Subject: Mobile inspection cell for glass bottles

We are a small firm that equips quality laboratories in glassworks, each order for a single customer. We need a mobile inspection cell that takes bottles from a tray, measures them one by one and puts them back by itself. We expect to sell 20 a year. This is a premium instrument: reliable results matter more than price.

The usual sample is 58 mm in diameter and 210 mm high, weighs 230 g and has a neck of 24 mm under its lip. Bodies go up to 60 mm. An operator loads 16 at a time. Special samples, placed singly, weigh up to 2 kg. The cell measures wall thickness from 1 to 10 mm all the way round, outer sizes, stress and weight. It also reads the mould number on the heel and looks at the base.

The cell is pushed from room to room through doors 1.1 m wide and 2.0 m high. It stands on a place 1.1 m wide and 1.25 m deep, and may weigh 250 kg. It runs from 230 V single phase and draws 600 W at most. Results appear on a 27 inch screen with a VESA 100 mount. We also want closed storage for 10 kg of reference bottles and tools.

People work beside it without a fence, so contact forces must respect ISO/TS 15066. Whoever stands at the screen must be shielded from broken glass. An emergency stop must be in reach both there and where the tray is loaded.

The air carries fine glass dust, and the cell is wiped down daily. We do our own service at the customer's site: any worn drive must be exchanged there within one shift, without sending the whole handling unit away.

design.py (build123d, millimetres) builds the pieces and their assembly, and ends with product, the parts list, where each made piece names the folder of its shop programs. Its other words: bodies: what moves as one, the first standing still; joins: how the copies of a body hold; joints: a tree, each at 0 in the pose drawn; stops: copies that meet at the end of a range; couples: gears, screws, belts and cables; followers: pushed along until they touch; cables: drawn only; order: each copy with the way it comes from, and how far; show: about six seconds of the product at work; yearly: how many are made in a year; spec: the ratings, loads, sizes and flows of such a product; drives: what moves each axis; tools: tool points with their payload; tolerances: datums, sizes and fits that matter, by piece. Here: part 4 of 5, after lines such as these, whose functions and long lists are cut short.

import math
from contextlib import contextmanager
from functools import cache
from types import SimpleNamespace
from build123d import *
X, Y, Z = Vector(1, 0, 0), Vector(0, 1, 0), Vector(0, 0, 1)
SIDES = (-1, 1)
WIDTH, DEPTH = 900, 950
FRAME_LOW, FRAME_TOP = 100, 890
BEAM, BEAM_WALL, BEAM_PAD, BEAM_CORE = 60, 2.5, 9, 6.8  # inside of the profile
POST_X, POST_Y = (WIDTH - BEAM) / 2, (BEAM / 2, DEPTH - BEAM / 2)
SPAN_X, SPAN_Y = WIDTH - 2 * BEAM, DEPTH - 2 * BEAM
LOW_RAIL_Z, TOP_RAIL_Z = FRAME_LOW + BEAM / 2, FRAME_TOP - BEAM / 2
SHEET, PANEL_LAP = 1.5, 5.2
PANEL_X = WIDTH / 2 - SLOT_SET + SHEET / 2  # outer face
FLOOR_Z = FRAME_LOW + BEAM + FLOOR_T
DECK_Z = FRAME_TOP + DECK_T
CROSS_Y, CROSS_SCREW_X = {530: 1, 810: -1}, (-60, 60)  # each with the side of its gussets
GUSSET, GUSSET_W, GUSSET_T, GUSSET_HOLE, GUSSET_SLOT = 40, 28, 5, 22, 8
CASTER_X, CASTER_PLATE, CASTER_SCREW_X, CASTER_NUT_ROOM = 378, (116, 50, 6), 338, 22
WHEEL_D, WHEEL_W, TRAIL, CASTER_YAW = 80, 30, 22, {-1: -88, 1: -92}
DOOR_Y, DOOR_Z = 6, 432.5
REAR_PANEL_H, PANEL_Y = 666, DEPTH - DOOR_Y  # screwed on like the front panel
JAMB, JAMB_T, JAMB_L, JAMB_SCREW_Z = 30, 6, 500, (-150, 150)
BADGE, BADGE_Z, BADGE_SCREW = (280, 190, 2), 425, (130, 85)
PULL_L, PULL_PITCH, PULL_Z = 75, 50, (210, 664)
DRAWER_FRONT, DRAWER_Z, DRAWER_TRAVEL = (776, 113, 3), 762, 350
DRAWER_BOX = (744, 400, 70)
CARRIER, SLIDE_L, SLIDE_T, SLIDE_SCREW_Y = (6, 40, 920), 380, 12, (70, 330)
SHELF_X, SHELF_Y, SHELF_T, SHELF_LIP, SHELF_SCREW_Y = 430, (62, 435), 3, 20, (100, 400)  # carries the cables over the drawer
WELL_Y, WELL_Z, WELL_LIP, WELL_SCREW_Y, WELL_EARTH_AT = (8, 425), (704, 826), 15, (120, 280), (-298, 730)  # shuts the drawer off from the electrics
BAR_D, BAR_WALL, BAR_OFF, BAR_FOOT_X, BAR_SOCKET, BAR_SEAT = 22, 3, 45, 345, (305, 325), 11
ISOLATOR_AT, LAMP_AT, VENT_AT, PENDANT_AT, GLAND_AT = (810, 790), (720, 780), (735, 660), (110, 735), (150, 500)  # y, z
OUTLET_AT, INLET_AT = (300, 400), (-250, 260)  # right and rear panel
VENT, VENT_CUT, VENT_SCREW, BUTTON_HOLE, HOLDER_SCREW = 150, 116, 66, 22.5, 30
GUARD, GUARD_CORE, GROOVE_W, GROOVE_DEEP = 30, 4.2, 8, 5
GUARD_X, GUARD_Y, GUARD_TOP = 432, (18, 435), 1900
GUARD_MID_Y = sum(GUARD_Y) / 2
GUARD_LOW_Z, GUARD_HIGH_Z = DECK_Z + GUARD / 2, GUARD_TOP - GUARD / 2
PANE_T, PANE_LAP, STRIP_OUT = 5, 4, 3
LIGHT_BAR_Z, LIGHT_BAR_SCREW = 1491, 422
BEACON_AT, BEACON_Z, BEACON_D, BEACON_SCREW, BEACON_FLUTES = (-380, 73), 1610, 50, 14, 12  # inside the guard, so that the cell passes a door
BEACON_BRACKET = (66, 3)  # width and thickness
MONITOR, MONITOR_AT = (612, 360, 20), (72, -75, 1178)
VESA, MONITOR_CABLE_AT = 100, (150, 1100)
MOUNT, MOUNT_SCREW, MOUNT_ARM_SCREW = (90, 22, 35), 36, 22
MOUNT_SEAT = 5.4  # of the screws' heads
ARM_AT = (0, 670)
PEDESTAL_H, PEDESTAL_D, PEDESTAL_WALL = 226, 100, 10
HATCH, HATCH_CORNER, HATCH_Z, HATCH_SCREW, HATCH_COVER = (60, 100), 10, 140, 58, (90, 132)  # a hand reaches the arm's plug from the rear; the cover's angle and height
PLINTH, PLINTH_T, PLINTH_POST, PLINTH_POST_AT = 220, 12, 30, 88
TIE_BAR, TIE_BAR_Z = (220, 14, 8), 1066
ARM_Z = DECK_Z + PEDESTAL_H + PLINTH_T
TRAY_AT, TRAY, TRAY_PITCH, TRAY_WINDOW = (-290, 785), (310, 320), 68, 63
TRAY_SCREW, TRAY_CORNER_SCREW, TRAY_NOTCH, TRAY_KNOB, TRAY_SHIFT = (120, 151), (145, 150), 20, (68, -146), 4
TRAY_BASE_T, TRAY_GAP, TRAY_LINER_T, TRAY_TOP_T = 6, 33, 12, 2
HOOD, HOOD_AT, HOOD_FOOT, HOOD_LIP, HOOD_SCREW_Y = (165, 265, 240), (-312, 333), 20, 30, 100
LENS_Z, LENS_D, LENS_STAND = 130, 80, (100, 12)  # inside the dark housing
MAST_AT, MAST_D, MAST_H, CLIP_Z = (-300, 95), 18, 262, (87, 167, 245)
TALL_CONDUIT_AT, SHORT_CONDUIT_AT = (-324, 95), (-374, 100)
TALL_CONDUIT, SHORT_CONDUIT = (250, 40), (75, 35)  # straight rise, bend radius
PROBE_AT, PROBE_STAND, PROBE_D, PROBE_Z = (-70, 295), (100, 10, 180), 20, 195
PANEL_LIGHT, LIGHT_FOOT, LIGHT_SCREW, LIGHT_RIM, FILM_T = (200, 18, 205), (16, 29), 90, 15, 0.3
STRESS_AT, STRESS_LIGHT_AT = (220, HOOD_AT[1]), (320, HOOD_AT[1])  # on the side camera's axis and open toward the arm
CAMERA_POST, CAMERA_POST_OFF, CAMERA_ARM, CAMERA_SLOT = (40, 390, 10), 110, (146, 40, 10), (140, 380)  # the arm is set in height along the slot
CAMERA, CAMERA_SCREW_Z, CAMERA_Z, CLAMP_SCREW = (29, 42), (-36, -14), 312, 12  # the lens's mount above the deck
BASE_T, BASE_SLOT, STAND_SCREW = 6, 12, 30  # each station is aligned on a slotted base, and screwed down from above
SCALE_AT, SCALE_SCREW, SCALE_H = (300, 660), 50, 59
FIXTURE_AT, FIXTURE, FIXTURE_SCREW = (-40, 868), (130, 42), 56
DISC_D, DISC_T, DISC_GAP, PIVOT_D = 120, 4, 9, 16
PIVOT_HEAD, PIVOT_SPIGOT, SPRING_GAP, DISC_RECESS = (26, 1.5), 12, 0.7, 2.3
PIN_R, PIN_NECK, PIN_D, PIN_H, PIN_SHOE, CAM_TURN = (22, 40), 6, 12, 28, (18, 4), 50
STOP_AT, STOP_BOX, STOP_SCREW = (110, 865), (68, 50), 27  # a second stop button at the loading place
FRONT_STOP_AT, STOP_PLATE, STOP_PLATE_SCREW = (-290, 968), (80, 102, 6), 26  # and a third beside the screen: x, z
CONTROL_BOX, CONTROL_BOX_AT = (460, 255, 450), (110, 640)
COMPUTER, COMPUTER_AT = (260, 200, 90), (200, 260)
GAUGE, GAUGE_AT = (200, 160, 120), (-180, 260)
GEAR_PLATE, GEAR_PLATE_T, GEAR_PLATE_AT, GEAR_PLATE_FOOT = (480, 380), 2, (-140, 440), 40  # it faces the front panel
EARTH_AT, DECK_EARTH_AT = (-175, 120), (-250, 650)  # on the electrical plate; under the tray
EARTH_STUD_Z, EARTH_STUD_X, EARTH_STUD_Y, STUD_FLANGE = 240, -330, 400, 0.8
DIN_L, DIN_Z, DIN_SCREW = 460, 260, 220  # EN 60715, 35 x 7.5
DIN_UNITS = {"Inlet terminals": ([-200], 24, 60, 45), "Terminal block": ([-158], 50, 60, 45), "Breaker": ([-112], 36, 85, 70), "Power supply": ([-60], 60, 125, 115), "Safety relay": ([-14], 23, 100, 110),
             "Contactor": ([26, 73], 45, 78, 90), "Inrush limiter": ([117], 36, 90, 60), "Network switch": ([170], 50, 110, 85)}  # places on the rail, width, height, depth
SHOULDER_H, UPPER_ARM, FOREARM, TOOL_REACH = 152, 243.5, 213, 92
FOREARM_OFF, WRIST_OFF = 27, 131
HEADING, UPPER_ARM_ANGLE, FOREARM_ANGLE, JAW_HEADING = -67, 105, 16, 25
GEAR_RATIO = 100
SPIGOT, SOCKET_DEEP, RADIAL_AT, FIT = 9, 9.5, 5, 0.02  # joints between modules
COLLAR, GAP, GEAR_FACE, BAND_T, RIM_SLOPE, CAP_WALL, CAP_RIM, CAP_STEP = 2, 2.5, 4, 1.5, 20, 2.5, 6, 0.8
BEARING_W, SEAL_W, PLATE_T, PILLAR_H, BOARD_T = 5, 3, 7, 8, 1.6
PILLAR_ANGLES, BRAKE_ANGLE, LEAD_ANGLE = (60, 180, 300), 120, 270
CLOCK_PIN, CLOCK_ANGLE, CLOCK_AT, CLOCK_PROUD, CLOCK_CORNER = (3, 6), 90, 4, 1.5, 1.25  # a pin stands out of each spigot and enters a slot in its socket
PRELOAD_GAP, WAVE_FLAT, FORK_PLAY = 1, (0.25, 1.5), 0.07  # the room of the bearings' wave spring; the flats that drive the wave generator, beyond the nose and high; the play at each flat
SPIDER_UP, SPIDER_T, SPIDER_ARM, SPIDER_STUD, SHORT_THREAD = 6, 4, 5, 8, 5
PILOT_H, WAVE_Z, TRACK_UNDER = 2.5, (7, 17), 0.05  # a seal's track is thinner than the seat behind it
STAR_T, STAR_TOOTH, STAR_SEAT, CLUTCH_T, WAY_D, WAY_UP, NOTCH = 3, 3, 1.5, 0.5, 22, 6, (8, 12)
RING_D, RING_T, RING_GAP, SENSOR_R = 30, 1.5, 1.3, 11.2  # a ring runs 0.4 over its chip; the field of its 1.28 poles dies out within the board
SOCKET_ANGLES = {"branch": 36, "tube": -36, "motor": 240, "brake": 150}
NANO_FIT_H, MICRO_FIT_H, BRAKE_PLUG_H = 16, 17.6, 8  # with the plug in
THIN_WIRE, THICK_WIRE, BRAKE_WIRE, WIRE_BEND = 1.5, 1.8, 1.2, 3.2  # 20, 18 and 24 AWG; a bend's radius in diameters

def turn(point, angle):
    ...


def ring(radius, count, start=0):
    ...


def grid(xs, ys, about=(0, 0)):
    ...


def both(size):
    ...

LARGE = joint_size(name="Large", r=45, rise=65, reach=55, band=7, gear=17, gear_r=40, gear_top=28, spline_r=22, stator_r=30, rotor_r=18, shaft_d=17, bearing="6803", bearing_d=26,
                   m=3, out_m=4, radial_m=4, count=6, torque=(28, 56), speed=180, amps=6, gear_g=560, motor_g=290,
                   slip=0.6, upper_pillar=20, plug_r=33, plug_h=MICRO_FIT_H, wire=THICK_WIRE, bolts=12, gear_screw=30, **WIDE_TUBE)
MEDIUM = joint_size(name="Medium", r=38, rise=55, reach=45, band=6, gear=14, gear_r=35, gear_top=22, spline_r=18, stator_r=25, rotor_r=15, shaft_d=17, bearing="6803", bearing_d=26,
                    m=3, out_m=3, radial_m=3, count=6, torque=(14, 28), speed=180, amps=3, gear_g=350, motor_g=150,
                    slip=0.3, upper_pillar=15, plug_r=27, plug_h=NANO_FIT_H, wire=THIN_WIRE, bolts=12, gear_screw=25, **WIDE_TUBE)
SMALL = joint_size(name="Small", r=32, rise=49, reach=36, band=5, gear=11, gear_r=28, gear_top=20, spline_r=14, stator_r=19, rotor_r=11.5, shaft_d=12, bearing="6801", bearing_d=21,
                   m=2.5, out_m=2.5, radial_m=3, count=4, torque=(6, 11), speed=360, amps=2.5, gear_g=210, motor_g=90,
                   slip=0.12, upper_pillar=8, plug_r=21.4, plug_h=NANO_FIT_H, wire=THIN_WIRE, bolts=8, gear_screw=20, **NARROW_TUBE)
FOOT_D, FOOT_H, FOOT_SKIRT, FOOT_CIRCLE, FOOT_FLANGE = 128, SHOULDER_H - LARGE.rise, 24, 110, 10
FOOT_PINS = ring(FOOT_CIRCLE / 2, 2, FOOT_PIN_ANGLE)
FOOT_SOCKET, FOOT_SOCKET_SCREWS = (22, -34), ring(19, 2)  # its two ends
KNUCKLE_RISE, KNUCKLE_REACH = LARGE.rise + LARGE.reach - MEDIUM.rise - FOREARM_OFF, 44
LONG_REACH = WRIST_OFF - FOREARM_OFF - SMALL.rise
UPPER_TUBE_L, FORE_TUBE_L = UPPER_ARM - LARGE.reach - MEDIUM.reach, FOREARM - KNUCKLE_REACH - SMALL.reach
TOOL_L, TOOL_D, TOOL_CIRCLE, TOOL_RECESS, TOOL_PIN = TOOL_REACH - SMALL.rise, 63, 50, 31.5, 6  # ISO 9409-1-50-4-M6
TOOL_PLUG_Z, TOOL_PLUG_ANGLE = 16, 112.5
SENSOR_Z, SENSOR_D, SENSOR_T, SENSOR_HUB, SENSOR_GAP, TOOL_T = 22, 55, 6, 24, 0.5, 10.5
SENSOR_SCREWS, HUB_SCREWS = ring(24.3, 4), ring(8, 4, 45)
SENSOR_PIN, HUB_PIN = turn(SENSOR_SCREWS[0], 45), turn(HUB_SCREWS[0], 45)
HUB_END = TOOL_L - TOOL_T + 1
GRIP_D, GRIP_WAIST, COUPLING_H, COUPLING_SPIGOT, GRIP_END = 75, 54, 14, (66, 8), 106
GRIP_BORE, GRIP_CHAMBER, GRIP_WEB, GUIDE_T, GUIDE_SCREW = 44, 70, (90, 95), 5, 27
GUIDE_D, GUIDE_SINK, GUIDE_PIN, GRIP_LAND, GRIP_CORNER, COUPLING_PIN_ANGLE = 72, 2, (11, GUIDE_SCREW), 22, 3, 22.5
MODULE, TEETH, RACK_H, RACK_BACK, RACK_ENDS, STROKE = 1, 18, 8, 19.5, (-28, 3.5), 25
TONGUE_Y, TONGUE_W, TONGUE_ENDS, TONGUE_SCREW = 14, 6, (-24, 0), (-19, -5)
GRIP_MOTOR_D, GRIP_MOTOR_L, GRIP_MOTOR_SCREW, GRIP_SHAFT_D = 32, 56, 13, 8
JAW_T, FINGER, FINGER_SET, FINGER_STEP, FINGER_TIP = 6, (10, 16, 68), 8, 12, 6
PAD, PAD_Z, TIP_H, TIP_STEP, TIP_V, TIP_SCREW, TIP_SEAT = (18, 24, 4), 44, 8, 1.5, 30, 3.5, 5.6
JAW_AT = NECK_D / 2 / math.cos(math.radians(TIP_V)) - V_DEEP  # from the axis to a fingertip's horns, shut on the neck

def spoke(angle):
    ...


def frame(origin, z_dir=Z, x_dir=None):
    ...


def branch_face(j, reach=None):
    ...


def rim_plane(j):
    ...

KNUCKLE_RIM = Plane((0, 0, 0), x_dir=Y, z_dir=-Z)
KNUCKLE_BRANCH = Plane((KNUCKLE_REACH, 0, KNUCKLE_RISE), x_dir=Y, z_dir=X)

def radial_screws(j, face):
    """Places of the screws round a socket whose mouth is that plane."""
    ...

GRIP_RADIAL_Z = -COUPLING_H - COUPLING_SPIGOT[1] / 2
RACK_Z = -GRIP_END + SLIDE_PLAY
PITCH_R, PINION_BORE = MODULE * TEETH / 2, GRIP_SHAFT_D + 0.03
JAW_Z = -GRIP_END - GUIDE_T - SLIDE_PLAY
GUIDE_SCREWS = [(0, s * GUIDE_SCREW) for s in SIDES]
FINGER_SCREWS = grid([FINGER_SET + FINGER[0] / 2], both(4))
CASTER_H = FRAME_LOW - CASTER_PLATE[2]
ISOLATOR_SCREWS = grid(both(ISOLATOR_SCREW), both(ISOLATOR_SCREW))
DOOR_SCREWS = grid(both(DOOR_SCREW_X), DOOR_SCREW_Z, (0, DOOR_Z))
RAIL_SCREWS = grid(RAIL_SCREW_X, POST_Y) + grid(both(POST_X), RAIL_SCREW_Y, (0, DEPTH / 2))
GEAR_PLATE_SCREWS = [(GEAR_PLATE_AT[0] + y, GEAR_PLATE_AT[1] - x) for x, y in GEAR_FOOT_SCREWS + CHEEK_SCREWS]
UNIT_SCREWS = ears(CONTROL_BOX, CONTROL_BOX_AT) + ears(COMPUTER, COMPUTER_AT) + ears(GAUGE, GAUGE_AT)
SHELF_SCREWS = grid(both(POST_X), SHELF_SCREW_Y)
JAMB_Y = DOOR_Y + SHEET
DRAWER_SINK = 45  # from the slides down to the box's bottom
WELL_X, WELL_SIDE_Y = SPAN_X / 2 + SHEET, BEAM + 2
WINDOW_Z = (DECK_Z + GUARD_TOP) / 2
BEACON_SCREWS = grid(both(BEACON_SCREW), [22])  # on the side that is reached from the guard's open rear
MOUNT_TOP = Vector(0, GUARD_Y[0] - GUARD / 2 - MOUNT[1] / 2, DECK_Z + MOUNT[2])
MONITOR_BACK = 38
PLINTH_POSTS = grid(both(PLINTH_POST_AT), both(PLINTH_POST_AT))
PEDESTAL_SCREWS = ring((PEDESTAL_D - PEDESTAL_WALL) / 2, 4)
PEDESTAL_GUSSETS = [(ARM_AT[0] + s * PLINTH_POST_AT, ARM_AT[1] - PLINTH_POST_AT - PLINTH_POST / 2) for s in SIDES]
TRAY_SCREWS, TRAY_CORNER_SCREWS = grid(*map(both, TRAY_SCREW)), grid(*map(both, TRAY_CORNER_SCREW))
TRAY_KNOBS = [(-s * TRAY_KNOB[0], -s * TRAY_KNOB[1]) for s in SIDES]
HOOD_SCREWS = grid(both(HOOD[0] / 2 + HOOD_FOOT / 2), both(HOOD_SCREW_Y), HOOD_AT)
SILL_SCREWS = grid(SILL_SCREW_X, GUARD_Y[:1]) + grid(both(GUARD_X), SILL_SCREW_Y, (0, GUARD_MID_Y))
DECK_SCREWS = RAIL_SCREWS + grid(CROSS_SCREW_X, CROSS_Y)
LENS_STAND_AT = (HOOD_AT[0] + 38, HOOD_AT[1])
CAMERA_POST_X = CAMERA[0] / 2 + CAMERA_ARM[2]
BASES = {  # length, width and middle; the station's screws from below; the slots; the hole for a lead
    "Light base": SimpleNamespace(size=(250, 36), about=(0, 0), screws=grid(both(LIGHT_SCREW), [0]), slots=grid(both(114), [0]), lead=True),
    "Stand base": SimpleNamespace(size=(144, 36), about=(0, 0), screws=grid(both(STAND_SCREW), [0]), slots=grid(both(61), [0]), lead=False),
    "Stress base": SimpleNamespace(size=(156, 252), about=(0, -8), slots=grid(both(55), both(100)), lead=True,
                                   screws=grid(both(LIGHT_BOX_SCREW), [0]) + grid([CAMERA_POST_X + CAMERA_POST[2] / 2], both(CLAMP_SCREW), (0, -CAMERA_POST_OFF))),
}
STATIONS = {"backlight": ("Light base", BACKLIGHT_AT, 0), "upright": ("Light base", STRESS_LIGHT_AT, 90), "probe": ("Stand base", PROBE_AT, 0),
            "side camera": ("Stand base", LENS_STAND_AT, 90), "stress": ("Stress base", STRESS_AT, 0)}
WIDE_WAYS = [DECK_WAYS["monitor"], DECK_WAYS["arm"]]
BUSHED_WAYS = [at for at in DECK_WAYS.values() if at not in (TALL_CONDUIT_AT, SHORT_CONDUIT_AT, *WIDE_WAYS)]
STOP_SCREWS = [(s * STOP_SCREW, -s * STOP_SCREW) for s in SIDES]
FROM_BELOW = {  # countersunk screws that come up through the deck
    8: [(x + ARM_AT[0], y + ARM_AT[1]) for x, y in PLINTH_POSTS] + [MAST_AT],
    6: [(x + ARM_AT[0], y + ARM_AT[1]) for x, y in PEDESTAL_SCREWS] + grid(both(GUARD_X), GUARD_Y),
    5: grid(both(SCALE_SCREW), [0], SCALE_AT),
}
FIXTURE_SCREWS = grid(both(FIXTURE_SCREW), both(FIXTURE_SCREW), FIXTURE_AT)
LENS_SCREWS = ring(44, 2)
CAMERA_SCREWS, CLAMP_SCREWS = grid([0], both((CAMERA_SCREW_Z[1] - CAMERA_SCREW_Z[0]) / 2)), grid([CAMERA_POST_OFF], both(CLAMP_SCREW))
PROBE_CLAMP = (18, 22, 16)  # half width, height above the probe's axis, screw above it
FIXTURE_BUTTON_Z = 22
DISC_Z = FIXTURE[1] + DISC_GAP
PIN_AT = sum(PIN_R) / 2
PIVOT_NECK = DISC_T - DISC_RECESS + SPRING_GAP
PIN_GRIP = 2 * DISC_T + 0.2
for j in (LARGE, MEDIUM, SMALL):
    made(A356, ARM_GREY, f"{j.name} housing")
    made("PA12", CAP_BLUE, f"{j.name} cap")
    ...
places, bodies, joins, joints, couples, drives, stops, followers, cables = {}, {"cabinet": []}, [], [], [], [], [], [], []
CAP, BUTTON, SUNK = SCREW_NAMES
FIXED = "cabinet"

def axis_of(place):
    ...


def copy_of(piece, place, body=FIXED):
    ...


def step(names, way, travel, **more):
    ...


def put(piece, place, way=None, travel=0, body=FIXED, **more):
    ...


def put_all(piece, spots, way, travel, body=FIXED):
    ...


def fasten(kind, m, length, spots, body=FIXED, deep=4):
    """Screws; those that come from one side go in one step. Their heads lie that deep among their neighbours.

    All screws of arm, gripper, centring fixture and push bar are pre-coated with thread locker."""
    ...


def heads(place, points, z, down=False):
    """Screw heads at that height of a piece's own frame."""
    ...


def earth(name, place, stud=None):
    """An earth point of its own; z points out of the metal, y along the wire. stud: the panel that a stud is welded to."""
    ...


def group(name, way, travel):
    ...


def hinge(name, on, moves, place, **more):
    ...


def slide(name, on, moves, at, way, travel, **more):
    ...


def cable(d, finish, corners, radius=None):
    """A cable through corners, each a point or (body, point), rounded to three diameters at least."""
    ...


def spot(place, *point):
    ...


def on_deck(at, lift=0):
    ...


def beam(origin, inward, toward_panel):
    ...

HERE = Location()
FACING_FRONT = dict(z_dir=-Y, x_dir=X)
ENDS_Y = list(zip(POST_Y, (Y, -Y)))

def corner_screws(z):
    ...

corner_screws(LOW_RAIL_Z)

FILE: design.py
fasten(BUTTON, 6, 16, heads(HERE, RAIL_SCREWS, FLOOR_Z))
for k, (s, y) in enumerate(grid(SIDES, POST_Y), 1):
    stem = Pos(s * CASTER_X, y)
    fork = stem * Rot(0, 0, CASTER_YAW[s])
    wheel = fork * frame((TRAIL, 0, WHEEL_D / 2), Y)
    with group(f"caster {k}", -Z, 30):
        put("Caster plate", seat := frame((s * CASTER_X, y, CASTER_H), Z, s * X))
        step([copy_of("Caster stem", stem), copy_of("Caster fork", fork, f"fork {k}"), copy_of("Caster hub", wheel, f"wheel {k}"), copy_of("Caster tyre", wheel, f"wheel {k}")], -Z, 30)
        put("Caster nut", seat * Pos(0, 0, CASTER_PLATE[2]), Z, 15)  # locks the stem
    fasten(SUNK, 8, 20, heads(seat, [(POST_X - CASTER_X, 0)], 0, True))
    fasten(SUNK, 6, 16, heads(seat, [(CASTER_SCREW_X - CASTER_X, 0)], 0, True))
    hinge(f"swivel {k}", FIXED, f"fork {k}", fork * Pos(0, 0, CASTER_H - 8))
    hinge(f"wheel {k}", f"fork {k}", f"wheel {k}", wheel)

# Electrics
for name, at in (("Control box", CONTROL_BOX_AT), ("Computer", COMPUTER_AT), ("Gauge controller", GAUGE_AT)):
    put(name, Pos(*at, FLOOR_Z), Z, 750)
fasten(BUTTON, 5, 8, heads(HERE, UNIT_SCREWS, FLOOR_Z + 3))
DIN = frame((*GEAR_PLATE_AT, FLOOR_Z + DIN_Z), **FACING_FRONT)
EARTH = DIN * Pos(EARTH_AT[0], EARTH_AT[1] - DIN_Z)
with group("electrical plate", Z, 750):
    put("Gear plate", Pos(*GEAR_PLATE_AT, FLOOR_Z) * Rot(0, 0, -90))
    din_rail = put("DIN rail", DIN, -Y, 20)
    fasten(BUTTON, 4, 8, heads(DIN, grid(both(DIN_SCREW), [0]), 1))
    put_all("Nut M4", heads(DIN, grid(both(DIN_SCREW), [0]), -GEAR_PLATE_T, True), Y, 10)
    earth("plate", EARTH)
    put("Nut M5", EARTH * frame((0, 0, -GEAR_PLATE_T), -Z, X), Y, 12)
fasten(BUTTON, 5, 8, heads(HERE, GEAR_PLATE_SCREWS, FLOOR_Z + GEAR_PLATE_T), deep=CONTROL_BOX[2])
for name, (alongs, *_) in DIN_UNITS.items():  # the units go on last: they stand over the foot's screws
    joins += [[put(name, DIN * Pos(along, 0), X, DIN_L / 2 + 40 - along), din_rail, "clamp"] for along in alongs]
earth("frame", frame((-POST_X, DEPTH - BEAM, DOOR_Z + JAMB_SCREW_Z[0]), **FACING_FRONT))


# Panels with their controls
def left_wall(at, depth=0):
    return frame((depth - PANEL_X, *at), -X, -Y)

def gland(place):
    put("Gland", place, axis_of(place), 20)
    put("Gland nut", place * Pos(0, 0, -SHEET - 8), -axis_of(place), 12)


VENT_SCREWS = grid(both(VENT_SCREW), both(VENT_SCREW))
for side, place, stud in (("Left", frame((-PANEL_X, DEPTH / 2, 0), X, Y), frame((SHEET - PANEL_X, EARTH_STUD_Y, EARTH_STUD_Z), X, Y)),
                          ("Right", frame((PANEL_X - SHEET, DEPTH / 2, 0), X, Y), frame((PANEL_X - SHEET, EARTH_STUD_Y, EARTH_STUD_Z), -X, -Y))):
    with group(f"{side} panel with its stud", Z, 750):
        earth(side.lower(), stud, put(f"{side} panel", place))
handle = step([copy_of("Isolator plate", left_wall(ISOLATOR_AT)), copy_of("Isolator knob", left_wall(ISOLATOR_AT), "isolator")], -X, 30)
hinge("isolator", FIXED, "isolator", left_wall(ISOLATOR_AT), range=[0, 90], holds_by=handle)  # drawn on; the handle's own detent holds it on and off
put("Isolator switch", left_wall(ISOLATOR_AT, SHEET), X, 30)
fasten(SUNK, 4, 14, heads(left_wall(ISOLATOR_AT), ISOLATOR_SCREWS, 6), deep=40)
put("Green button", left_wall(LAMP_AT), -X, 30)
put("Lamp block", left_wall(LAMP_AT, SHEET), X, 20)
put("Vent", left_wall(VENT_AT), -X, 20)
put("Fan", left_wall(VENT_AT, SHEET), X, 60)
fasten(BUTTON, 4, 12, heads(left_wall(VENT_AT), VENT_SCREWS, -SHEET - 3, True), deep=55)
put("Vent", outlet := frame((PANEL_X, *OUTLET_AT), X, Y), X, 20)
fasten(BUTTON, 4, 10, heads(outlet, VENT_SCREWS, -SHEET, True))
gland(left_wall(GLAND_AT))
pendant = left_wall(PENDANT_AT)
holder = put("Pendant holder", pendant, -X, 20)
fasten(BUTTON, 4, 8, heads(pendant, grid([0], both(HOLDER_SCREW)), -SHEET, True))
unit = step([copy_of("Pendant back", pendant), copy_of("Pendant front", pendant), copy_of("Stop button", pendant * Pos(-8, -52, 60)), copy_of("Reset button", pendant * Pos(16, -30, 60))], -X, 40)
joins.append([unit[0], holder, "magnet"])

# Jambs and drawer
for s in SIDES:
    for y, (_, inward) in zip((JAMB_Y, DEPTH - JAMB_Y), ENDS_Y):
        jamb = frame((s * SPAN_X / 2, y, DOOR_Z), -s * inward.Y * Z, -s * X)
        put("Jamb", jamb, -inward, 50)
        fasten(BUTTON, 5, 16, [jamb * frame((JAMB_T, POST_Y[0] - JAMB_Y, z), X) for z in JAMB_SCREW_Z], deep=JAMB)
WELL_EARTH = frame((WELL_EARTH_AT[0], WELL_Y[1], WELL_EARTH_AT[1]), Y, X)
CARRIERS = {s: frame((s * SPAN_X / 2, DEPTH / 2, DRAWER_Z), Y, -s * X) for s in SIDES}
with group("drawer well", Z, 220):
    put("Drawer well", HERE)
    earth("well", WELL_EARTH)
    put("Nut M5", WELL_EARTH * frame((0, 0, -SHEET), -Z, X), -Y, 12)
    for s, carrier in CARRIERS.items():
        track = carrier * Pos(CARRIER[0], 0, -DEPTH / 2)
        with group(f"slide {s:+}", Y, WELL_Y[1]):
            put("Slide carrier", carrier)
            members = step([copy_of("Slide channel", track), copy_of("Slide runner", track, "drawer")], -s * X, 20)
            fasten(SUNK, 4, 10, [carrier * frame((0, 0, y - DEPTH / 2), -X) for y in SLIDE_SCREW_Y])
        fasten(BUTTON, 4, 6, [frame((s * WELL_X, y, DRAWER_Z), s * X) for y in WELL_SCREW_Y])
fasten(SUNK, 5, 16, [carrier * frame((CARRIER[0], 0, y - DEPTH / 2), X) for carrier in CARRIERS.values() for y in POST_Y], deep=JAMB + 5)
stops += [{"joint": "drawer", "at": at, "between": members} for at in (0, DRAWER_TRAVEL)]
slide("drawer", FIXED, "drawer", (0, 0, DRAWER_Z), -Y, [0, DRAWER_TRAVEL], holds_by="hand")
PULL_SCREWS = grid(both(PULL_PITCH / 2), [0])
with group("drawer", -Y, 420):
    put("Drawer box", Pos(0, DRAWER_FRONT[2], DRAWER_Z - DRAWER_SINK), body="drawer")
    put("Drawer front", front := frame((0, DRAWER_FRONT[2], DRAWER_Z), **FACING_FRONT), -Y, 20, "drawer")
    put("Pull", frame((0, 0, DRAWER_Z), X, Z), -Y, 20, "drawer")
    fasten(BUTTON, 4, 12, heads(front, PULL_SCREWS, -SHEET, True), "drawer")
fasten(BUTTON, 4, 8, [frame((s * (DRAWER_BOX[0] / 2 - SHEET), y, DRAWER_Z), -s * X) for s in SIDES for y in SLIDE_SCREW_Y], "drawer")

# Upper frame
SHELF_Z = FRAME_TOP - BEAM
with group("top side rails", Z, 70):
    put("Cable shelf", Pos(0, 0, SHELF_Z - SHELF_T))
    put_all("Top side rail", [beam((s * POST_X, DEPTH / 2, TOP_RAIL_Z), -s * X, -Z) for s in SIDES], Z, 20)
    fasten(BUTTON, 5, 12, heads(HERE, SHELF_SCREWS, SHELF_Z - SHELF_T, True))
for name, (y, inward) in zip(("Top front rail", "Top rear rail"), ENDS_Y):
    put(name, beam((0, y, TOP_RAIL_Z), inward, -Z), Z, 70)
corner_screws(TOP_RAIL_Z)


def gussets(spots):
    for place in spots:
        put("Gusset", place, (Plane(place).x_dir + axis_of(place)).normalized(), 15)
    fasten(BUTTON, 6, 14, [place * end for place in spots for end in (Pos(GUSSET_HOLE, 0, GUSSET_T), frame((GUSSET_T, 0, GUSSET_HOLE), X))], deep=GUSSET)


put_all("Cross member", [beam((0, y, TOP_RAIL_Z), side * Y, -Z) for y, side in CROSS_Y.items()], Z, 70)
gussets([frame((s * SPAN_X / 2, y + side * BEAM / 2, TOP_RAIL_Z), -s * X, side * Y) for y, side in CROSS_Y.items() for s in SIDES])

# The deck, with all that is screwed to it from below
LENS = frame((LENS_STAND_AT[0] + LENS_STAND[1] / 2, LENS_STAND_AT[1], DECK_Z + LENS_Z), X, Y)
PROBE_FRAME = frame((PROBE_AT[0], PROBE_AT[1] + PROBE_STAND[1] / 2, DECK_Z), **FACING_FRONT)
FRONT_POSTS = [Pos(s * GUARD_X, GUARD_Y[0], DECK_Z) * Rot(0, 0, 45 + 45 * s) for s in SIDES]
REAR_POSTS = [frame((s * GUARD_X, GUARD_Y[1], DECK_Z), Z, -Y) for s in SIDES]
with group("deck", Z, 60):
    deck = put("Deck", Pos(0, 0, FRAME_TOP))
    joins += [[name, deck, "press"] for name in put_all("Grommet", heads(HERE, BUSHED_WAYS, FRAME_TOP), -Z, 15)]
    joins += [[name, deck, "press"] for name in put_all("Wide grommet", heads(HERE, WIDE_WAYS, FRAME_TOP), -Z, 15)]
    earth("deck", frame((*DECK_EARTH_AT, FRAME_TOP), -Z, -Y))
    guard_posts = put_all("Guard front post", FRONT_POSTS, Z, 20) + put_all("Guard rear post", REAR_POSTS, Z, 20)
    put("Pedestal", on_deck(ARM_AT), Z, 20)
    put_all("Plinth post", [on_deck(ARM_AT) * Pos(at) for at in PLINTH_POSTS], Z, 20)
    mast = put("Mast", on_deck(MAST_AT), Z, 20)
    put("Scale", on_deck(SCALE_AT), Z, 20)
    for m, points in FROM_BELOW.items():
        fasten(SUNK, m, 25 if m == 8 else 20, heads(HERE, points, FRAME_TOP, True))
fasten(SUNK, 6, 20, heads(HERE, DECK_SCREWS, DECK_Z))
gussets([frame((*at, DECK_Z), Z, -Y) for at in PEDESTAL_GUSSETS])
put("Tie bar", tie := frame((ARM_AT[0] - PLINTH_POST_AT - PLINTH_POST / 2, ARM_AT[1], TIE_BAR_Z), -X, Y), -X, 20)
fasten(BUTTON, 5, 16, heads(tie, grid(both(PLINTH_POST_AT), [0]), TIE_BAR[2]))
plinth = put("Plinth", on_deck(ARM_AT, PEDESTAL_H), Z, 20)
FOOT = Pos(*ARM_AT, ARM_Z)
fasten(SUNK, 6, 25, heads(FOOT, PEDESTAL_SCREWS, 0))
fasten(CAP, 8, 25, heads(FOOT, PLINTH_POSTS, 0))
put("Hatch cover", hatch := on_deck(ARM_AT, HATCH_Z), Y, 25)
fasten(BUTTON, 4, 8, [hatch * frame((0, PEDESTAL_D / 2 + SHEET, z), Y) for z in both(HATCH_SCREW)])
step([copy_of("Stop box", on_deck(STOP_AT)), copy_of("Stop box button", on_deck(STOP_AT, STOP_BOX[1]))], Z, 20)
fasten(CAP, 4, 16, heads(on_deck(STOP_AT), STOP_SCREWS, 8), deep=STOP_BOX[1])


# Stations
@contextmanager
def station(name, screw_length=16):
    """A station is screwed to its base on the bench; the base is then set on the deck and screwed down through its slots."""
    base, at, angle = STATIONS[name]
    place = on_deck(at) * Rot(0, 0, angle)
    with group(f"{name} station", Z, 20):
        base_plate = put(base, place)
        if base == "Light base":
            joins.append([put("Short grommet", place * frame((0, 0, BASE_T), -Z), Z, 15), base_plate, "press"])
        yield place * Pos(0, 0, BASE_T)
        fasten(SUNK, 5, screw_length, heads(place, BASES[base].screws, 0, True))
    clamp_screws(heads(place, BASES[base].slots, BASE_T), 16)


def clamp_screws(spots, length):
    put_all("Slot washer", spots, axis_of(spots[0]), 10)
    fasten(CAP, 6, length, [at * Pos(0, 0, 1.6) for at in spots])


for name in ("backlight", "upright"):
    with station(name, 45) as seat:
        put_all("Light foot", heads(seat, BASES["Light base"].screws, 0), Z, 20)
        light = seat * Pos(0, 0, LIGHT_FOOT[1])
        _, diffuser = step([copy_of(piece, light) for piece in ("Light panel", "Light panel diffuser")], Z, 20)
        if name == "upright":
            joins.append([put("Polariser", light, Plane(light).y_dir, 10), diffuser, "glue"])
with station("probe"):
    probe_stand = put("Probe stand", PROBE_FRAME, Z, 20)
with station("side camera"):
    put("Lens stand", LENS * Pos(0, -LENS_Z, -LENS_STAND[1]), Z, 20)
with station("stress") as seat:
    step([copy_of(name, seat) for name in ("Light box", "Light box window")], Z, 20)
    put("Camera post", seat * frame((CAMERA_POST_X, -CAMERA_POST_OFF, 0), X, Y), Z, 20)
step([copy_of(name, LENS) for name in ("Side lens", "Side lens glass")], X, 70)
fasten(CAP, 4, 16, heads(LENS, LENS_SCREWS, 5))
put("Camera", SIDE_EYE := LENS * Pos(0, 0, -60), -X, 15)
with group("dark housing", Z, 260):
    hood = put("Hood", on_deck(HOOD_AT))
    for name, s in (("Hood window wall", 1), ("Hood wall", -1)):
        joins.append([put(name, on_deck(HOOD_AT) * frame((s * HOOD[0] / 2, 0, 0), Z, s * X), s * X, 30), hood, "weld"])  # TIG, ground flush
    joins.append([put("Hood back", on_deck(HOOD_AT) * frame((0, HOOD[1] / 2, 0), **FACING_FRONT), Y, 30), hood, "weld"])
    gland(frame((SHORT_CONDUIT_AT[0], HOOD_AT[1] - HOOD[1] / 2, DECK_Z + sum(SHORT_CONDUIT)), **FACING_FRONT))
fasten(BUTTON, 4, 8, heads(HERE, HOOD_SCREWS, DECK_Z + SHEET))
put("Short conduit", on_deck(SHORT_CONDUIT_AT) * Rot(0, 0, 90), Z, 20)
tall = put("Tall conduit", on_deck(TALL_CONDUIT_AT), Z, 20)
clips = put_all("Conduit clip", [on_deck(MAST_AT, z - 4) for z in CLIP_Z], -Y, 25)
joins += [[clip, held, "snap"] for clip in clips for held in (mast, tall)]
PROBE = frame((*PROBE_AT, DECK_Z + PROBE_Z), Y)
joins.append([put("Probe", PROBE, Y, 60), probe_stand, "clamp"])
fasten(CAP, 4, 30, [PROBE_FRAME * frame((PROBE_CLAMP[0], PROBE_Z + PROBE_CLAMP[2], PROBE_STAND[1] / 2), X)])
STRESS_EYE = on_deck(STRESS_AT, CAMERA_Z) * frame((0, 0, 0), -Z, -X)
BOOM = on_deck(STRESS_AT, CAMERA_Z) * frame((CAMERA[0] / 2, 0, -sum(CAMERA_SCREW_Z) / 2), X, -Y)
with group("stress camera", -X, 30):
    put("Camera arm", BOOM)
    put("Camera", STRESS_EYE, -X, 20)
    put("Stress lens", STRESS_EYE, -Z, 20)
    fasten(CAP, 3, 14, heads(BOOM, CAMERA_SCREWS, CAMERA_ARM[2]))
clamp_screws(heads(BOOM, CLAMP_SCREWS, CAMERA_ARM[2] + CAMERA_POST[2]), 20)

TRAY_UNDER = on_deck(TRAY_AT, TRAY_BASE_T + TRAY_GAP)
put("Tray base", on_deck(TRAY_AT), Z, 20)
fasten(CAP, 6, 14, heads(on_deck(TRAY_AT), TRAY_CORNER_SCREWS, TRAY_BASE_T))
put_all("Tray spacer", heads(on_deck(TRAY_AT), TRAY_SCREWS, TRAY_BASE_T), Z, 20)
with group("tray top", Z, 30):
    put("Tray top", TRAY_UNDER)
    put("Tray liner", TRAY_UNDER * Pos(TRAY_SHIFT, TRAY_SHIFT, -TRAY_LINER_T), -Z, 20)
    put_all("Star knob", heads(TRAY_UNDER * Pos(TRAY_SHIFT, TRAY_SHIFT), TRAY_KNOBS, TRAY_TOP_T), Z, 20)
fasten(CAP, 6, 50, heads(TRAY_UNDER, TRAY_SCREWS, TRAY_TOP_T))

DISCS = on_deck(FIXTURE_AT, DISC_Z)
START = on_deck(FIXTURE_AT) * frame((0, FIXTURE[0] / 2, FIXTURE_BUTTON_Z), Y)
put("Fixture base", on_deck(FIXTURE_AT), Z, 20)
fasten(CAP, 6, 50, heads(HERE, FIXTURE_SCREWS, DECK_Z + FIXTURE[1]))
put("Start button", START, Y, 35)
put("Fixture hub", on_deck(FIXTURE_AT, FIXTURE[1]), Z, 20)
with group("centring discs", Z, 20):
    guide_disc = put("Guide disc", DISCS)
    cam_disc = put("Cam disc", DISCS * Pos(0, 0, DISC_T), Z, 10, "cam disc")
    for k in range(1, 5):
        pin, way = DISCS * Rot(0, 0, 90 * k) * Pos(PIN_AT, 0, DISC_T - PIN_GRIP / 2), spoke(90 * k)
        name = put("Centring pin", pin, Z, 15, f"pin {k}")
        put("Pin shoe", pin, -Z, 10, f"pin {k}")
        fasten(CAP, 3, 40, [pin * Pos(0, 0, PIN_GRIP + PIN_H)], f"pin {k}")
        slide(f"pin {k}", FIXED, f"pin {k}", pin.position, way, [PIN_R[0] - PIN_AT, PIN_R[1] - PIN_AT])
        followers.append({"joint": f"pin {k}", "between": [name, cam_disc], "pushed": True})
washer = put("Wave washer", DISCS * Pos(0, 0, 2 * DISC_T - DISC_RECESS), Z, 40)
put("Pivot", DISCS * Pos(0, 0, DISC_T), Z, 45)
fasten(SUNK, 6, 25, [DISCS * Pos(0, 0, DISC_T + PIVOT_NECK + PIVOT_HEAD[1])])
hinge("centring", FIXED, "cam disc", DISCS * Pos(0, 0, 1.5 * DISC_T), range=list(both(CAM_TURN / 2)), holds_by=[washer, cam_disc])

# The arm's frames: OUT is the way it reaches, SIDE the way its shoulder points
OUT, SIDE = spoke(HEADING), spoke(HEADING - 90)
UPPER, FORE = (OUT * math.cos(math.radians(a)) + Z * math.sin(math.radians(a)) for a in (UPPER_ARM_ANGLE, FOREARM_ANGLE))
SHOULDER = FOOT.position + Z * SHOULDER_H
ELBOW = SHOULDER + UPPER * UPPER_ARM
WRIST = ELBOW + FORE * FOREARM
AXIS_1 = frame(SHOULDER - Z * LARGE.rise, Z, SIDE)
AXIS_2 = frame(SHOULDER + SIDE * LARGE.reach, SIDE, UPPER)
AXIS_3 = frame(ELBOW + SIDE * (FOREARM_OFF + KNUCKLE_RISE), SIDE, -UPPER)
KNUCKLE = frame(AXIS_3.position, -SIDE, FORE)
AXIS_4 = frame(WRIST + SIDE * (FOREARM_OFF + SMALL.rise), -SIDE, -FORE)
AXIS_5 = frame(WRIST + SIDE * WRIST_OFF + OUT * SMALL.rise, -OUT, -SIDE)
AXIS_6 = frame(AXIS_5.position + OUT * SMALL.reach - Z * SMALL.rise, Z, -OUT)
TOOL = frame(AXIS_6.position, Z, spoke(JAW_HEADING))
GRIPPER = TOOL * Pos(0, 0, -TOOL_L)


PHASES, BUS = ("yellow rubber", "blue rubber", "brown rubber"), ("red rubber", "white rubber", "black rubber")
open_joints = []


def leads(route, d, finishes):
    """Wires side by side; each corner of the route is (body, point, the way they lie side by side)."""
    for k, finish in enumerate(finishes):
        corners, last = [], route[0][2]
        for body, point, side in route:
            last = side if side.dot(last) >= 0 else -side
            corners.append((body, point + last * (k - (len(finishes) - 1) / 2) * (d + 0.1)))
        cable(d, finish, corners, WIRE_BEND * d)


def into_plug(j, at, body, start, lead, height, d):
    """The loop of a lead that comes up at start and goes down into its plug."""
    end, top = j.sockets[lead], j.board_top + height
    side = axis_of(at).cross(spot(at, *end) - spot(at, *start)).normalized()
    return [(body, spot(at, *point, z), side) for point, z in ((start, top + WIRE_BEND * d + 0.5), (end, top + WIRE_BEND * d + 0.5), (end, top))]


def clock(held, place, body, r, angle=CLOCK_ANGLE):
    """Presses the pin into a spigot of radius r, which points along -z from its shoulder at that place."""
    pin = place * frame(spoke(angle) * (r + CLOCK_PROUD - CLOCK_PIN[1]) - Z * CLOCK_AT, spoke(angle))
    joins.append([put("Clocking pin", pin, axis_of(pin), 8, body), held, "press"])


def face_pin(held, place, at, z, way):
    """Presses a pin half way into the face at that height, which looks that way."""
    joins.append([put("Clocking pin", place * Pos(*at, z - CLOCK_PIN[1] / 2), way, 20, "tool"), held, "press"])


def module(name, j, at, out, own, far, parent, housing_name=None, **travel):
    """One joint, built on the bench without its cap. Its housing is at "at" on the body own; its output flange is at "out" on the body far."""
    up, rotor = axis_of(at), f"{name} rotor"
    lift = lambda z, place=at: place * Pos(0, 0, z)
    case = put(housing_name or f"{j.name} housing", at, body=own)

    def bearing(z, way):
        return step([copy_of(f"Outer ring {j.bearing}", lift(z), own), copy_of(f"Inner ring {j.bearing}", lift(z), rotor)], way, j.top - z)

    put(f"Preload spring {j.bearing_d}", lift(j.bearing_z - PRELOAD_GAP), up, j.top - j.bearing_z, own)
    coil = put(f"{j.name} stator", at, up, j.top - j.stator_z, own)
    with group(f"{name} shaft", up, j.top):  # both bearings are pressed on by their inner rings, up to their shoulders
        shaft = put(f"{j.name} motor shaft", at, body=rotor)
        magnets = put(f"{j.name} rotor", at, up, j.top - j.stator_z, rotor)
        front, rear = bearing(j.bearing_z, -up), bearing(j.plate_z + 1, up)
    seal = put(f"Shaft seal {j.shaft_d}", lift(j.gear_top), -up, j.gear_top + 5, own)
    carrier = put(f"{j.name} bearing plate", lift(j.plate_z), up, j.top - j.plate_z, own)
    put_all(f"Plate pillar M{j.m}", heads(at, j.pillars, j.plate_z + PLATE_T), up, j.top - j.plate_z + 10, own)
    put(f"Star spacer {j.shaft_d}", lift(j.star_z - STAR_SEAT), up, j.top - j.plate_z, rotor)
    with group(f"{name} star", up, j.top - j.star_z):
        star = put("Small brake star" if j is SMALL else "Large brake star", lift(j.star_z), body=rotor)
        clutch = put(j.clutch, lift(j.star_z), up, 6, rotor)
    brake = lift(j.plate_z + PLATE_T) * Rot(0, 0, BRAKE_ANGLE)
    put(f"Brake solenoid {j.shaft_d}", brake, up, j.top - j.star_z, own)
    fasten(CAP, 2, 6, heads(at, j.brake_screws, j.plate_z + PLATE_T + 1), own)
    gear = step([copy_of(f"{j.name} {part}", place, body) for part, place, body in
                 (("wave generator", at, rotor), ("flexspline", at, own), ("roller ring", at, own), ("circular spline", out, far))], -up, j.gear_top + 5)
    fasten(CAP, j.m, j.gear_screw, heads(at, j.gear_screws, GEAR_FACE + 4, True), own)
    motor_ring = put(f"Motor encoder ring {j.shaft_d}", lift(j.ring_z), up, j.top - j.star_z, rotor)
    band = put(f"{j.name} band", at, -up, 12, own)
    glide = put(f"{j.name} glide ring", at, -up, 8, own)
    with group(f"{name} output", -up, j.tube_top + 5):
        flange = put(f"{j.name} output flange", out, body=far)
        nose_seal = put(f"Shaft seal {j.nose_d}", out * frame((0, 0, GEAR_FACE + PILOT_H), -Z, X), up, 8, far)
        tube = put(f"{j.name} cable tube", out, up, 18, far)
        clock(flange, out, far, j.spigot_r)
    fasten(CAP, j.out_m, 12, heads(out, j.out_screws, -2, True), far, deep=SPIGOT)
    with group(f"{name} board", up, j.top - j.board_z + 10):
        board = put(f"{j.name} driver board", lift(j.board_z), body=own)
        bus_socket = "Large board socket" if j is LARGE else "Board socket"
        sockets = [put(piece, lift(j.board_top) * Rot(0, 0, a) * Pos(j.plug_r, 0), up, 10, own)
                   for piece, a in zip((bus_socket, bus_socket, "Motor socket", "Brake socket"), SOCKET_ANGLES.values())]
    put_all(f"Board pillar M{j.m}", heads(at, j.pillars, j.board_top), up, j.top - j.board_z + 5, own)
    out_ring = put(f"Output encoder ring {j.tube_d}", lift(j.board_top + RING_GAP, out), up, j.top - j.board_z, far)
    guide = step([copy_of(f"Outer ring {j.guide}", lift(j.spider_z), own), copy_of(f"Inner ring {j.guide}", lift(j.spider_z, out), far)], up, j.top - j.board_z)
    arms = put(f"{j.name} spider", lift(j.spider_z), up, j.top - j.board_z, own)
    put_all(f"{j.name} pillar", heads(at, j.pillars, j.spider_z + SPIDER_T), up, j.top - j.board_z + 5, own)
    if not travel:
        slip = step([copy_of("Slip ring rotor", lift(j.tube_top, out), far), copy_of("Slip ring stator", lift(j.tube_top), own)], up, 25)
        joins.append([slip[0], tube, "clamp"])
    open_joints.append((j, at, own, case))
    joins.extend([*([a, b, "press"] for a, b in ((front[1], shaft), (rear[1], shaft), (seal, case), (nose_seal, flange), (tube, flange), (guide[1], tube), (band, case), (glide, band),
                                                   (clutch, shaft), (clutch, star))),
                  *([a, b, "glue"] for a, b in ((coil, case), (magnets, shaft), (motor_ring, shaft), (gear[0], shaft), (rear[0], carrier), (guide[0], arms))),
                  *([s, board, "solder"] for s in sockets), [out_ring, tube, "clamp"]])
    forward = parent == far
    hinge(name, parent, own if forward else far, at * frame((0, 0, (GEAR_FACE + j.gear_top) / 2), Z if forward or name == "elbow" else -Z), **travel)
    hinge(rotor, own, rotor, lift(j.stator_z))
    turns = GEAR_RATIO + 1  # the flexspline stands still and the circular spline is the output
    couples.append({"follows": rotor, "drive": name, "ratio": turns if name == "elbow" else -turns, "between": [gear[0], gear[1 if forward else 3]], "unit": True})
    drives.append({"joint": name, "by": [coil, magnets], "rated": j.torque[0], "peak": j.torque[1], "speed": j.speed, "brake": True})
    across = Plane(at * Rot(0, 0, LEAD_ANGLE)).y_dir
    rise = [(j.lead_r, j.stator_top), (j.lead_r, j.plate_z + 2), (j.lead_top_r, j.plate_z + PLATE_T + 2)][: 3 if j.lead_top_r > j.lead_r else 1]
    leads([(own, spot(at, *turn((r, 0), LEAD_ANGLE), z), across) for r, z in rise] + into_plug(j, at, own, turn((j.lead_top_r, 0), LEAD_ANGLE), "motor", NANO_FIT_H, THIN_WIRE), THIN_WIRE, PHASES)
    start = turn((j.brake_lead_r, 0), BRAKE_ANGLE)
    leads([(own, spot(brake, j.brake_lead_r, 0, 7), Plane(brake).x_dir)] + into_plug(j, at, own, start, "brake", BRAKE_PLUG_H, BRAKE_WIRE), BRAKE_WIRE, BUS[::2])


def bolt(j, face, body):
    fasten(SUNK, j.radial_m, {3: 10, 4: 12}[j.radial_m], radial_screws(j, Plane(face)), body)


def tube_link(name, place, length, low, high, body):
    tube = put(name, place, body=body)
    for j, end in ((low, place), (high, place * frame((0, 0, length), -Z, -X))):
        joins.append([put(f"{j.name} band", end, -axis_of(end), 20, body), tube, "press"])
        clock(tube, end, body, j.spigot_r)


TURNS = dict(range=[-360, 360])
BEND = UPPER_ARM_ANGLE - FOREARM_ANGLE
OUT_1 = FOOT * Pos(0, 0, FOOT_H)
OUT_2, UPPER_LOW, UPPER_HIGH = (at * branch_face(j).location for at, j in ((AXIS_1, LARGE), (AXIS_2, LARGE), (AXIS_3, MEDIUM)))
OUT_3, FORE_LOW, FORE_HIGH = KNUCKLE * KNUCKLE_RIM.location, KNUCKLE * KNUCKLE_BRANCH.location, AXIS_4 * branch_face(SMALL).location
OUT_4, OUT_5 = AXIS_5 * branch_face(SMALL, LONG_REACH).location, AXIS_6 * branch_face(SMALL).location

joins += [[dowel_name, plinth, "press"] for dowel_name in put_all("Foot dowel", heads(FOOT, FOOT_PINS, -10), Z, 20)]
put("Foot socket", FOOT, Z, 40)
fasten(CAP, 3, 12, heads(FOOT, FOOT_SOCKET_SCREWS, 3))
put("Arm foot", FOOT, Z, 30)
fasten(CAP, 6, 20, heads(FOOT, ring(FOOT_CIRCLE / 2, 4, 45), FOOT_FLANGE))
with group("base joint", Z, 20):
    module("base", LARGE, AXIS_1, OUT_1, "shoulder", FIXED, FIXED, **TURNS)
bolt(LARGE, OUT_1, FIXED)
with group("shoulder joint", SIDE, 20):
    module("shoulder", LARGE, AXIS_2, OUT_2, "upper arm", "shoulder", "shoulder", **TURNS)
bolt(LARGE, OUT_2, "shoulder")
with group("upper arm tube", UPPER, 20):
    tube_link("Upper arm tube", UPPER_LOW, UPPER_TUBE_L, LARGE, MEDIUM, "upper arm")
bolt(LARGE, UPPER_LOW, "upper arm")
with group("elbow joint", UPPER, 20):
    module("elbow", MEDIUM, AXIS_3, OUT_3, "upper arm", "forearm", "upper arm", range=[BEND - 160, BEND + 160])
bolt(MEDIUM, UPPER_HIGH, "upper arm")
put("Elbow knuckle", KNUCKLE, -SIDE, 20, "forearm")
bolt(MEDIUM, OUT_3, "forearm")
with group("forearm tube", FORE, 20):
    tube_link("Forearm tube", FORE_LOW, FORE_TUBE_L, SMALL, SMALL, "forearm")
bolt(SMALL, FORE_LOW, "forearm")
with group("wrist 1 joint", FORE, 20):
    module("wrist 1", SMALL, AXIS_4, OUT_4, "forearm", "wrist 1", "forearm", **TURNS)
bolt(SMALL, FORE_HIGH, "forearm")
with group("wrist 2 joint", SIDE, 20):
    module("wrist 2", SMALL, AXIS_5, OUT_5, "wrist 1", "wrist 2", "wrist 1", "Long small housing", range=[-20, 120])  # in the pose drawn, this keeps a bottle off the guard's left pane
bolt(SMALL, OUT_4, "wrist 1")
with group("wrist 3 joint", OUT, 20):
    module("wrist 3", SMALL, AXIS_6, TOOL, "wrist 2", "tool", "wrist 2")
bolt(SMALL, OUT_5, "wrist 2")
TOOL_SIDE = TOOL * Rot(0, 0, TOOL_PLUG_ANGLE)
with group("tool flange", -Z, 20):
    face_pin(put("Sensor housing", TOOL, body="tool"), TOOL, SENSOR_PIN, -SENSOR_Z, -Z)
    put("Force sensor", TOOL, -Z, 15, "tool")
    fasten(CAP, 3, 12, heads(TOOL, SENSOR_SCREWS, -SENSOR_Z - SENSOR_T, True), "tool")
    with group("pinned flange", -Z, 10):
        face_pin(tool_flange := put("Tool flange", TOOL, body="tool"), TOOL, HUB_PIN, -HUB_END, Z)
    fasten(SUNK, 3, 10, heads(TOOL, HUB_SCREWS, 6 - TOOL_L, True), "tool")
    put("Tool plug", tool_plug := TOOL_SIDE * frame((TOOL_D / 2, 0, -TOOL_PLUG_Z), X, -Z), axis_of(tool_plug), 15, "tool")
bolt(SMALL, TOOL, "tool")
for j, at, body, case in open_joints:  # the caps go on once each lead is plugged into its neighbour's board
    joins.append([put(f"{j.name} cap gasket", at * rim_plane(j).location, axis_of(at), 40, body), case, "glue"])
    put(f"{j.name} cap", at, axis_of(at), 40, body)
    fasten(CAP, j.m, 8, heads(at, j.pillars, j.boss_z + 4), body, deep=j.top - j.boss_z)

# Gripper
with group("coupling", -Z, 15):
    coupling = put("Coupling", GRIPPER, body="tool")
    joins.append([put("Tool dowel", GRIPPER * Pos(0, TOOL_CIRCLE / 2, -6), Z, 15, "tool"), coupling, "press"])
    clock(coupling, GRIPPER * Pos(0, 0, -COUPLING_H), "tool", COUPLING_SPIGOT[0] / 2, COUPLING_PIN_ANGLE)
fasten(CAP, 6, 16, heads(GRIPPER, ring(TOOL_CIRCLE / 2, 4, 45), -8, True), "tool", deep=20)
JAWS, OPEN = {"right jaw": GRIPPER * Pos(JAW_AT, 0), "left jaw": GRIPPER * Rot(0, 0, 180) * Pos(JAW_AT, 0)}, STROKE - JAW_AT

with group("gripper", -Z, 20):
    face_pin(put("Gripper body", GRIPPER, body="tool"), GRIPPER, GUIDE_PIN, -GRIP_END, -Z)
    web = GRIPPER * Pos(0, 0, -GRIP_WEB[0])
    grip_motor = step([copy_of("Gripper motor", web, "tool"), copy_of("Gripper motor shaft", web, "pinion")], Z, 105)
    fasten(SUNK, 3, 10, heads(GRIPPER, ring(GRIP_MOTOR_SCREW, 4, 45), -GRIP_WEB[1], True), "tool")
    put("Pinion key", GRIPPER * Pos(0, 0, RACK_Z), Plane(GRIPPER).x_dir, 6, "pinion")
    pinion = put("Pinion", GRIPPER * Pos(0, 0, RACK_Z), -Z, 15, "pinion")
    racks = [put("Rack", at * Pos(0, 0, RACK_Z), -Z, 15, jaw) for jaw, at in JAWS.items()]
    guide = put("Gripper guide", GRIPPER * Pos(0, 0, -GRIP_END), -Z, 15, "tool")
    fasten(SUNK, 4, 14, heads(GRIPPER, GUIDE_SCREWS, -GRIP_END - GUIDE_T, True), "tool")
    for (jaw, at), rack in zip(JAWS.items(), racks):
        finger = at * Pos(0, 0, JAW_Z - JAW_T)
        with group(f"{jaw} finger", -Z, 15):
            put("Finger", finger, body=jaw)
            put("Jaw", at * Pos(0, 0, JAW_Z), Z, 10, jaw)
            fasten(SUNK, 3, 12, heads(at, FINGER_SCREWS, JAW_Z), jaw)
            for s in SIDES:
                pad = finger * frame((FINGER_SET + FINGER[0] / 2, s * FINGER[1] / 2, -PAD_Z), s * Y, X)
                put("Low V-pad" if axis_of(pad).dot(Plane(GRIPPER).y_dir) < 0 else "V-pad", pad, axis_of(pad), 10, jaw)
                fasten(SUNK, 3, 10, [pad * Pos(0, 0, PAD[2])], jaw)
            put("Fingertip", finger * Pos(0, 0, -FINGER[2]), -Z, 12, jaw)
            fasten(CAP, 2, 6, [finger * frame((TIP_SEAT, y, TIP_H / 2 - FINGER[2]), -X) for y in both(TIP_SCREW)], jaw)
        fasten(SUNK, 3, 12, heads(at, grid(TONGUE_SCREW, [TONGUE_Y]), JAW_Z - JAW_T, True), jaw)
        slide(jaw, "tool", jaw, spot(at, 0, TONGUE_Y, RACK_Z), Plane(at).x_dir, [-JAW_AT, OPEN])
        stops += [{"joint": jaw, "at": end, "between": [rack, guide]} for end in joints[-1]["range"]]
fasten(SUNK, 3, 10, [GRIPPER * frame(spoke(a) * GRIP_D / 2 + Z * GRIP_RADIAL_Z, spoke(a)) for a in range(0, 360, 90)], "tool")
joins.append([pinion, grip_motor[1], "glue"])
hinge("pinion", "tool", "pinion", GRIPPER * Pos(0, 0, -GRIP_WEB[0]))
MM_PER_DEGREE = math.pi * PITCH_R / 180
couples += [{"follows": "pinion", "drive": "right jaw", "ratio": -1 / MM_PER_DEGREE, "between": [pinion, racks[0]]},
            {"follows": "left jaw", "drive": "pinion", "ratio": -MM_PER_DEGREE, "between": [racks[1], pinion]}]
drives.append({"joint": "right jaw", "by": grip_motor, "rated": 130, "peak": 185, "speed": 75, "brake": True})  # of 222 and 311 N at the rack, the guide takes two fifths
GRIP_AT = GRIPPER * Pos(0, 0, JAW_Z - JAW_T - FINGER[2] + TIP_H - TIP_STEP)

# Guard, monitor and stack light
SILLS = {"front": frame((0, GUARD_Y[0], GUARD_LOW_Z), X, Z), "sides": [frame((s * GUARD_X, GUARD_MID_Y, GUARD_LOW_Z), Y, Z) for s in SIDES]}
put("Guard front sill", SILLS["front"], -Y, 40)
for s, place in zip(SIDES, SILLS["sides"]):
    put("Guard side sill", place, s * X, 40)
fasten(CAP, 4, 25, heads(HERE, SILL_SCREWS, DECK_Z + GUARD - 13))
GROOVES = [post * frame((0, 0, 0), Z, way) for post in FRONT_POSTS for way in (X, Y)] + REAR_POSTS


def guard_screws(z):
    fasten(BUTTON, 5, 20, [groove * frame((GUARD / 4, 0, z - DECK_Z), -X) for groove in GROOVES], deep=GUARD)
    for groove, post in zip(GROOVES, [*sorted(2 * guard_posts[:2]), *guard_posts[2:]]):
        place = groove * frame((-GUARD / 2, 0, z - DECK_Z), -X)
        joins.append([put("Guard plug", place, axis_of(place), 12), post, "press"])


guard_screws(GUARD_LOW_Z)
MOUNT_AT = Pos(0, GUARD_Y[0] - GUARD / 2, DECK_Z)
mount = put("Mount block", MOUNT_AT, -Y, 30)
fasten(CAP, 5, 25, [MOUNT_AT * frame((x, MOUNT_SEAT - MOUNT[1], GUARD / 2), -Y) for x in both(MOUNT_SCREW)])
joins += [[put("Mount cap", MOUNT_AT * Pos(x, 0), -Y, 30), mount, "glue"] for x in (-MOUNT[0] / 2 - 3, MOUNT[0] / 2)]
column = put("Monitor arm", Pos(MOUNT_TOP), Z, 20)
fasten(CAP, 6, 20, heads(Pos(MOUNT_TOP), grid(both(MOUNT_ARM_SCREW), [0]), 10), deep=45)
joins.append([put("Tag", frame(MOUNT_TOP + (-2, -MOUNT[1] / 2, 27), **FACING_FRONT), -Y, 10), column, "glue"])
FRONT_STOP = frame((FRONT_STOP_AT[0], GUARD_Y[0] - GUARD / 2, FRONT_STOP_AT[1]), **FACING_FRONT)
put("Stop plate", FRONT_STOP, -Y, 30)
fasten(BUTTON, 5, 12, heads(FRONT_STOP, grid(both(STOP_PLATE_SCREW), [GUARD_LOW_Z - FRONT_STOP_AT[1]]), STOP_PLATE[2]))
step([copy_of("Stop box", FRONT_STOP * Pos(0, 0, STOP_PLATE[2])), copy_of("Stop box button", FRONT_STOP * Pos(0, 0, STOP_PLATE[2] + STOP_BOX[1]))], -Y, 20)
fasten(CAP, 4, 16, heads(FRONT_STOP, STOP_SCREWS, STOP_PLATE[2] + 8), deep=STOP_BOX[1])
SCREEN = frame(MONITOR_AT, **FACING_FRONT)
step([copy_of(name, SCREEN) for name in ("Monitor", "Screen")], -Y, 20)
fasten(BUTTON, 4, 10, heads(SCREEN, grid(both(VESA / 2), both(VESA / 2)), -MONITOR_BACK - 3, True))
GROOVE_FLOOR = Pos(GUARD / 2 - GROOVE_DEEP, 0)
put("Front strip", SILLS["front"] * GROOVE_FLOOR, Z, 993)
put_all("Side strip", [at * GROOVE_FLOOR for at in SILLS["sides"]], Z, 993)
for groove in GROOVES:
    put("Upright strip", groove * GROOVE_FLOOR * Pos(0, 0, WINDOW_Z - DECK_Z), Plane(groove).x_dir, 12)
put("Front pane", frame((0, GUARD_Y[0] + PANE_T / 2, WINDOW_Z), **FACING_FRONT), Z, 993)
put_all("Side pane", [frame((s * GUARD_X - PANE_T / 2, GUARD_MID_Y, WINDOW_Z), X, Y) for s in SIDES], Z, 993)
put("Light bar", light_bar := frame((0, GUARD_Y[0] + GUARD / 2, LIGHT_BAR_Z), Y, X), Y, 20)
fasten(CAP, 3, 14, heads(light_bar, grid(both(LIGHT_BAR_SCREW), [0]), 10))
for k, (kind, at) in enumerate([("front", frame((0, GUARD_Y[0], GUARD_HIGH_Z), X, -Z))] + [("side", frame((s * GUARD_X, GUARD_MID_Y, GUARD_HIGH_Z), Y, -Z)) for s in SIDES], 1):
    with group(f"guard rail {k}", Z, 40):
        put(f"Guard {kind} rail", at)
        put(f"{kind.capitalize()} strip", at * GROOVE_FLOOR, -Z, 12)
guard_screws(GUARD_HIGH_Z)
BEACON_FOOT = Pos(*BEACON_AT, BEACON_Z)
put("Beacon bracket", BEACON_FOOT, Y, 20)
fasten(BUTTON, 5, 10, [frame((BEACON_AT[0] + x, GUARD_Y[0] + GUARD / 2 + BEACON_BRACKET[1], GUARD_HIGH_Z), Y) for x in both(BEACON_SCREW)])
step([copy_of(f"Beacon {part}", BEACON_FOOT) for part in ("base", "green", "red", "clear", "lid")], Z, 20)
fasten(CAP, 4, 12, heads(BEACON_FOOT, BEACON_SCREWS, 4))
put_all("Nut M4", heads(BEACON_FOOT, BEACON_SCREWS, -BEACON_BRACKET[1], True), -Z, 10)
joins += [[put("Guard cap", at * Pos(0, 0, GUARD_TOP - DECK_Z), Z, 15), post, "press"] for at, post in zip(FRONT_POSTS + REAR_POSTS, guard_posts)]

# Rear and front panel, push bar and the sample
INLET, PLUG_AT = frame((INLET_AT[0], PANEL_Y, INLET_AT[1]), Y, X), Vector(INLET_AT[0] + 200, DEPTH + 70, 18)
with group("rear panel", Y, 40):
    earth("rear", frame((EARTH_STUD_X, PANEL_Y - SHEET, EARTH_STUD_Z), **FACING_FRONT), put("Rear panel", rear_door := frame((0, PANEL_Y, 0), **FACING_FRONT)))
    gland(INLET)
fasten(BUTTON, 4, 8, heads(rear_door, DOOR_SCREWS, 0, True))
put("Mains plug", frame(PLUG_AT, X, Y), Z, 20)
door = frame((0, JAMB_Y, 0), **FACING_FRONT)
with group("front panel", -Y, 40):
    earth("front", frame((EARTH_STUD_X, JAMB_Y, EARTH_STUD_Z), Y, -X), put("Front panel", door))
    put("Name plate", badge := door * Pos(0, BADGE_Z, SHEET), -Y, 10)
    fasten(BUTTON, 3, 8, heads(badge, grid(*map(both, BADGE_SCREW)), BADGE[2]))
    put_all("Nut M3", heads(badge, grid(*map(both, BADGE_SCREW)), -SHEET, True), Y, 10)
    put_all("Pull", [frame((0, DOOR_Y, z), X, Z) for z in PULL_Z], -Y, 10)
    fasten(BUTTON, 4, 10, heads(door, grid(both(PULL_PITCH / 2), PULL_Z), 0, True))
fasten(BUTTON, 4, 8, heads(door, DOOR_SCREWS, SHEET))
BAR_FEET = [frame((s * BAR_FOOT_X, 0, TOP_RAIL_Z), -Y, -s * X) for s in SIDES]
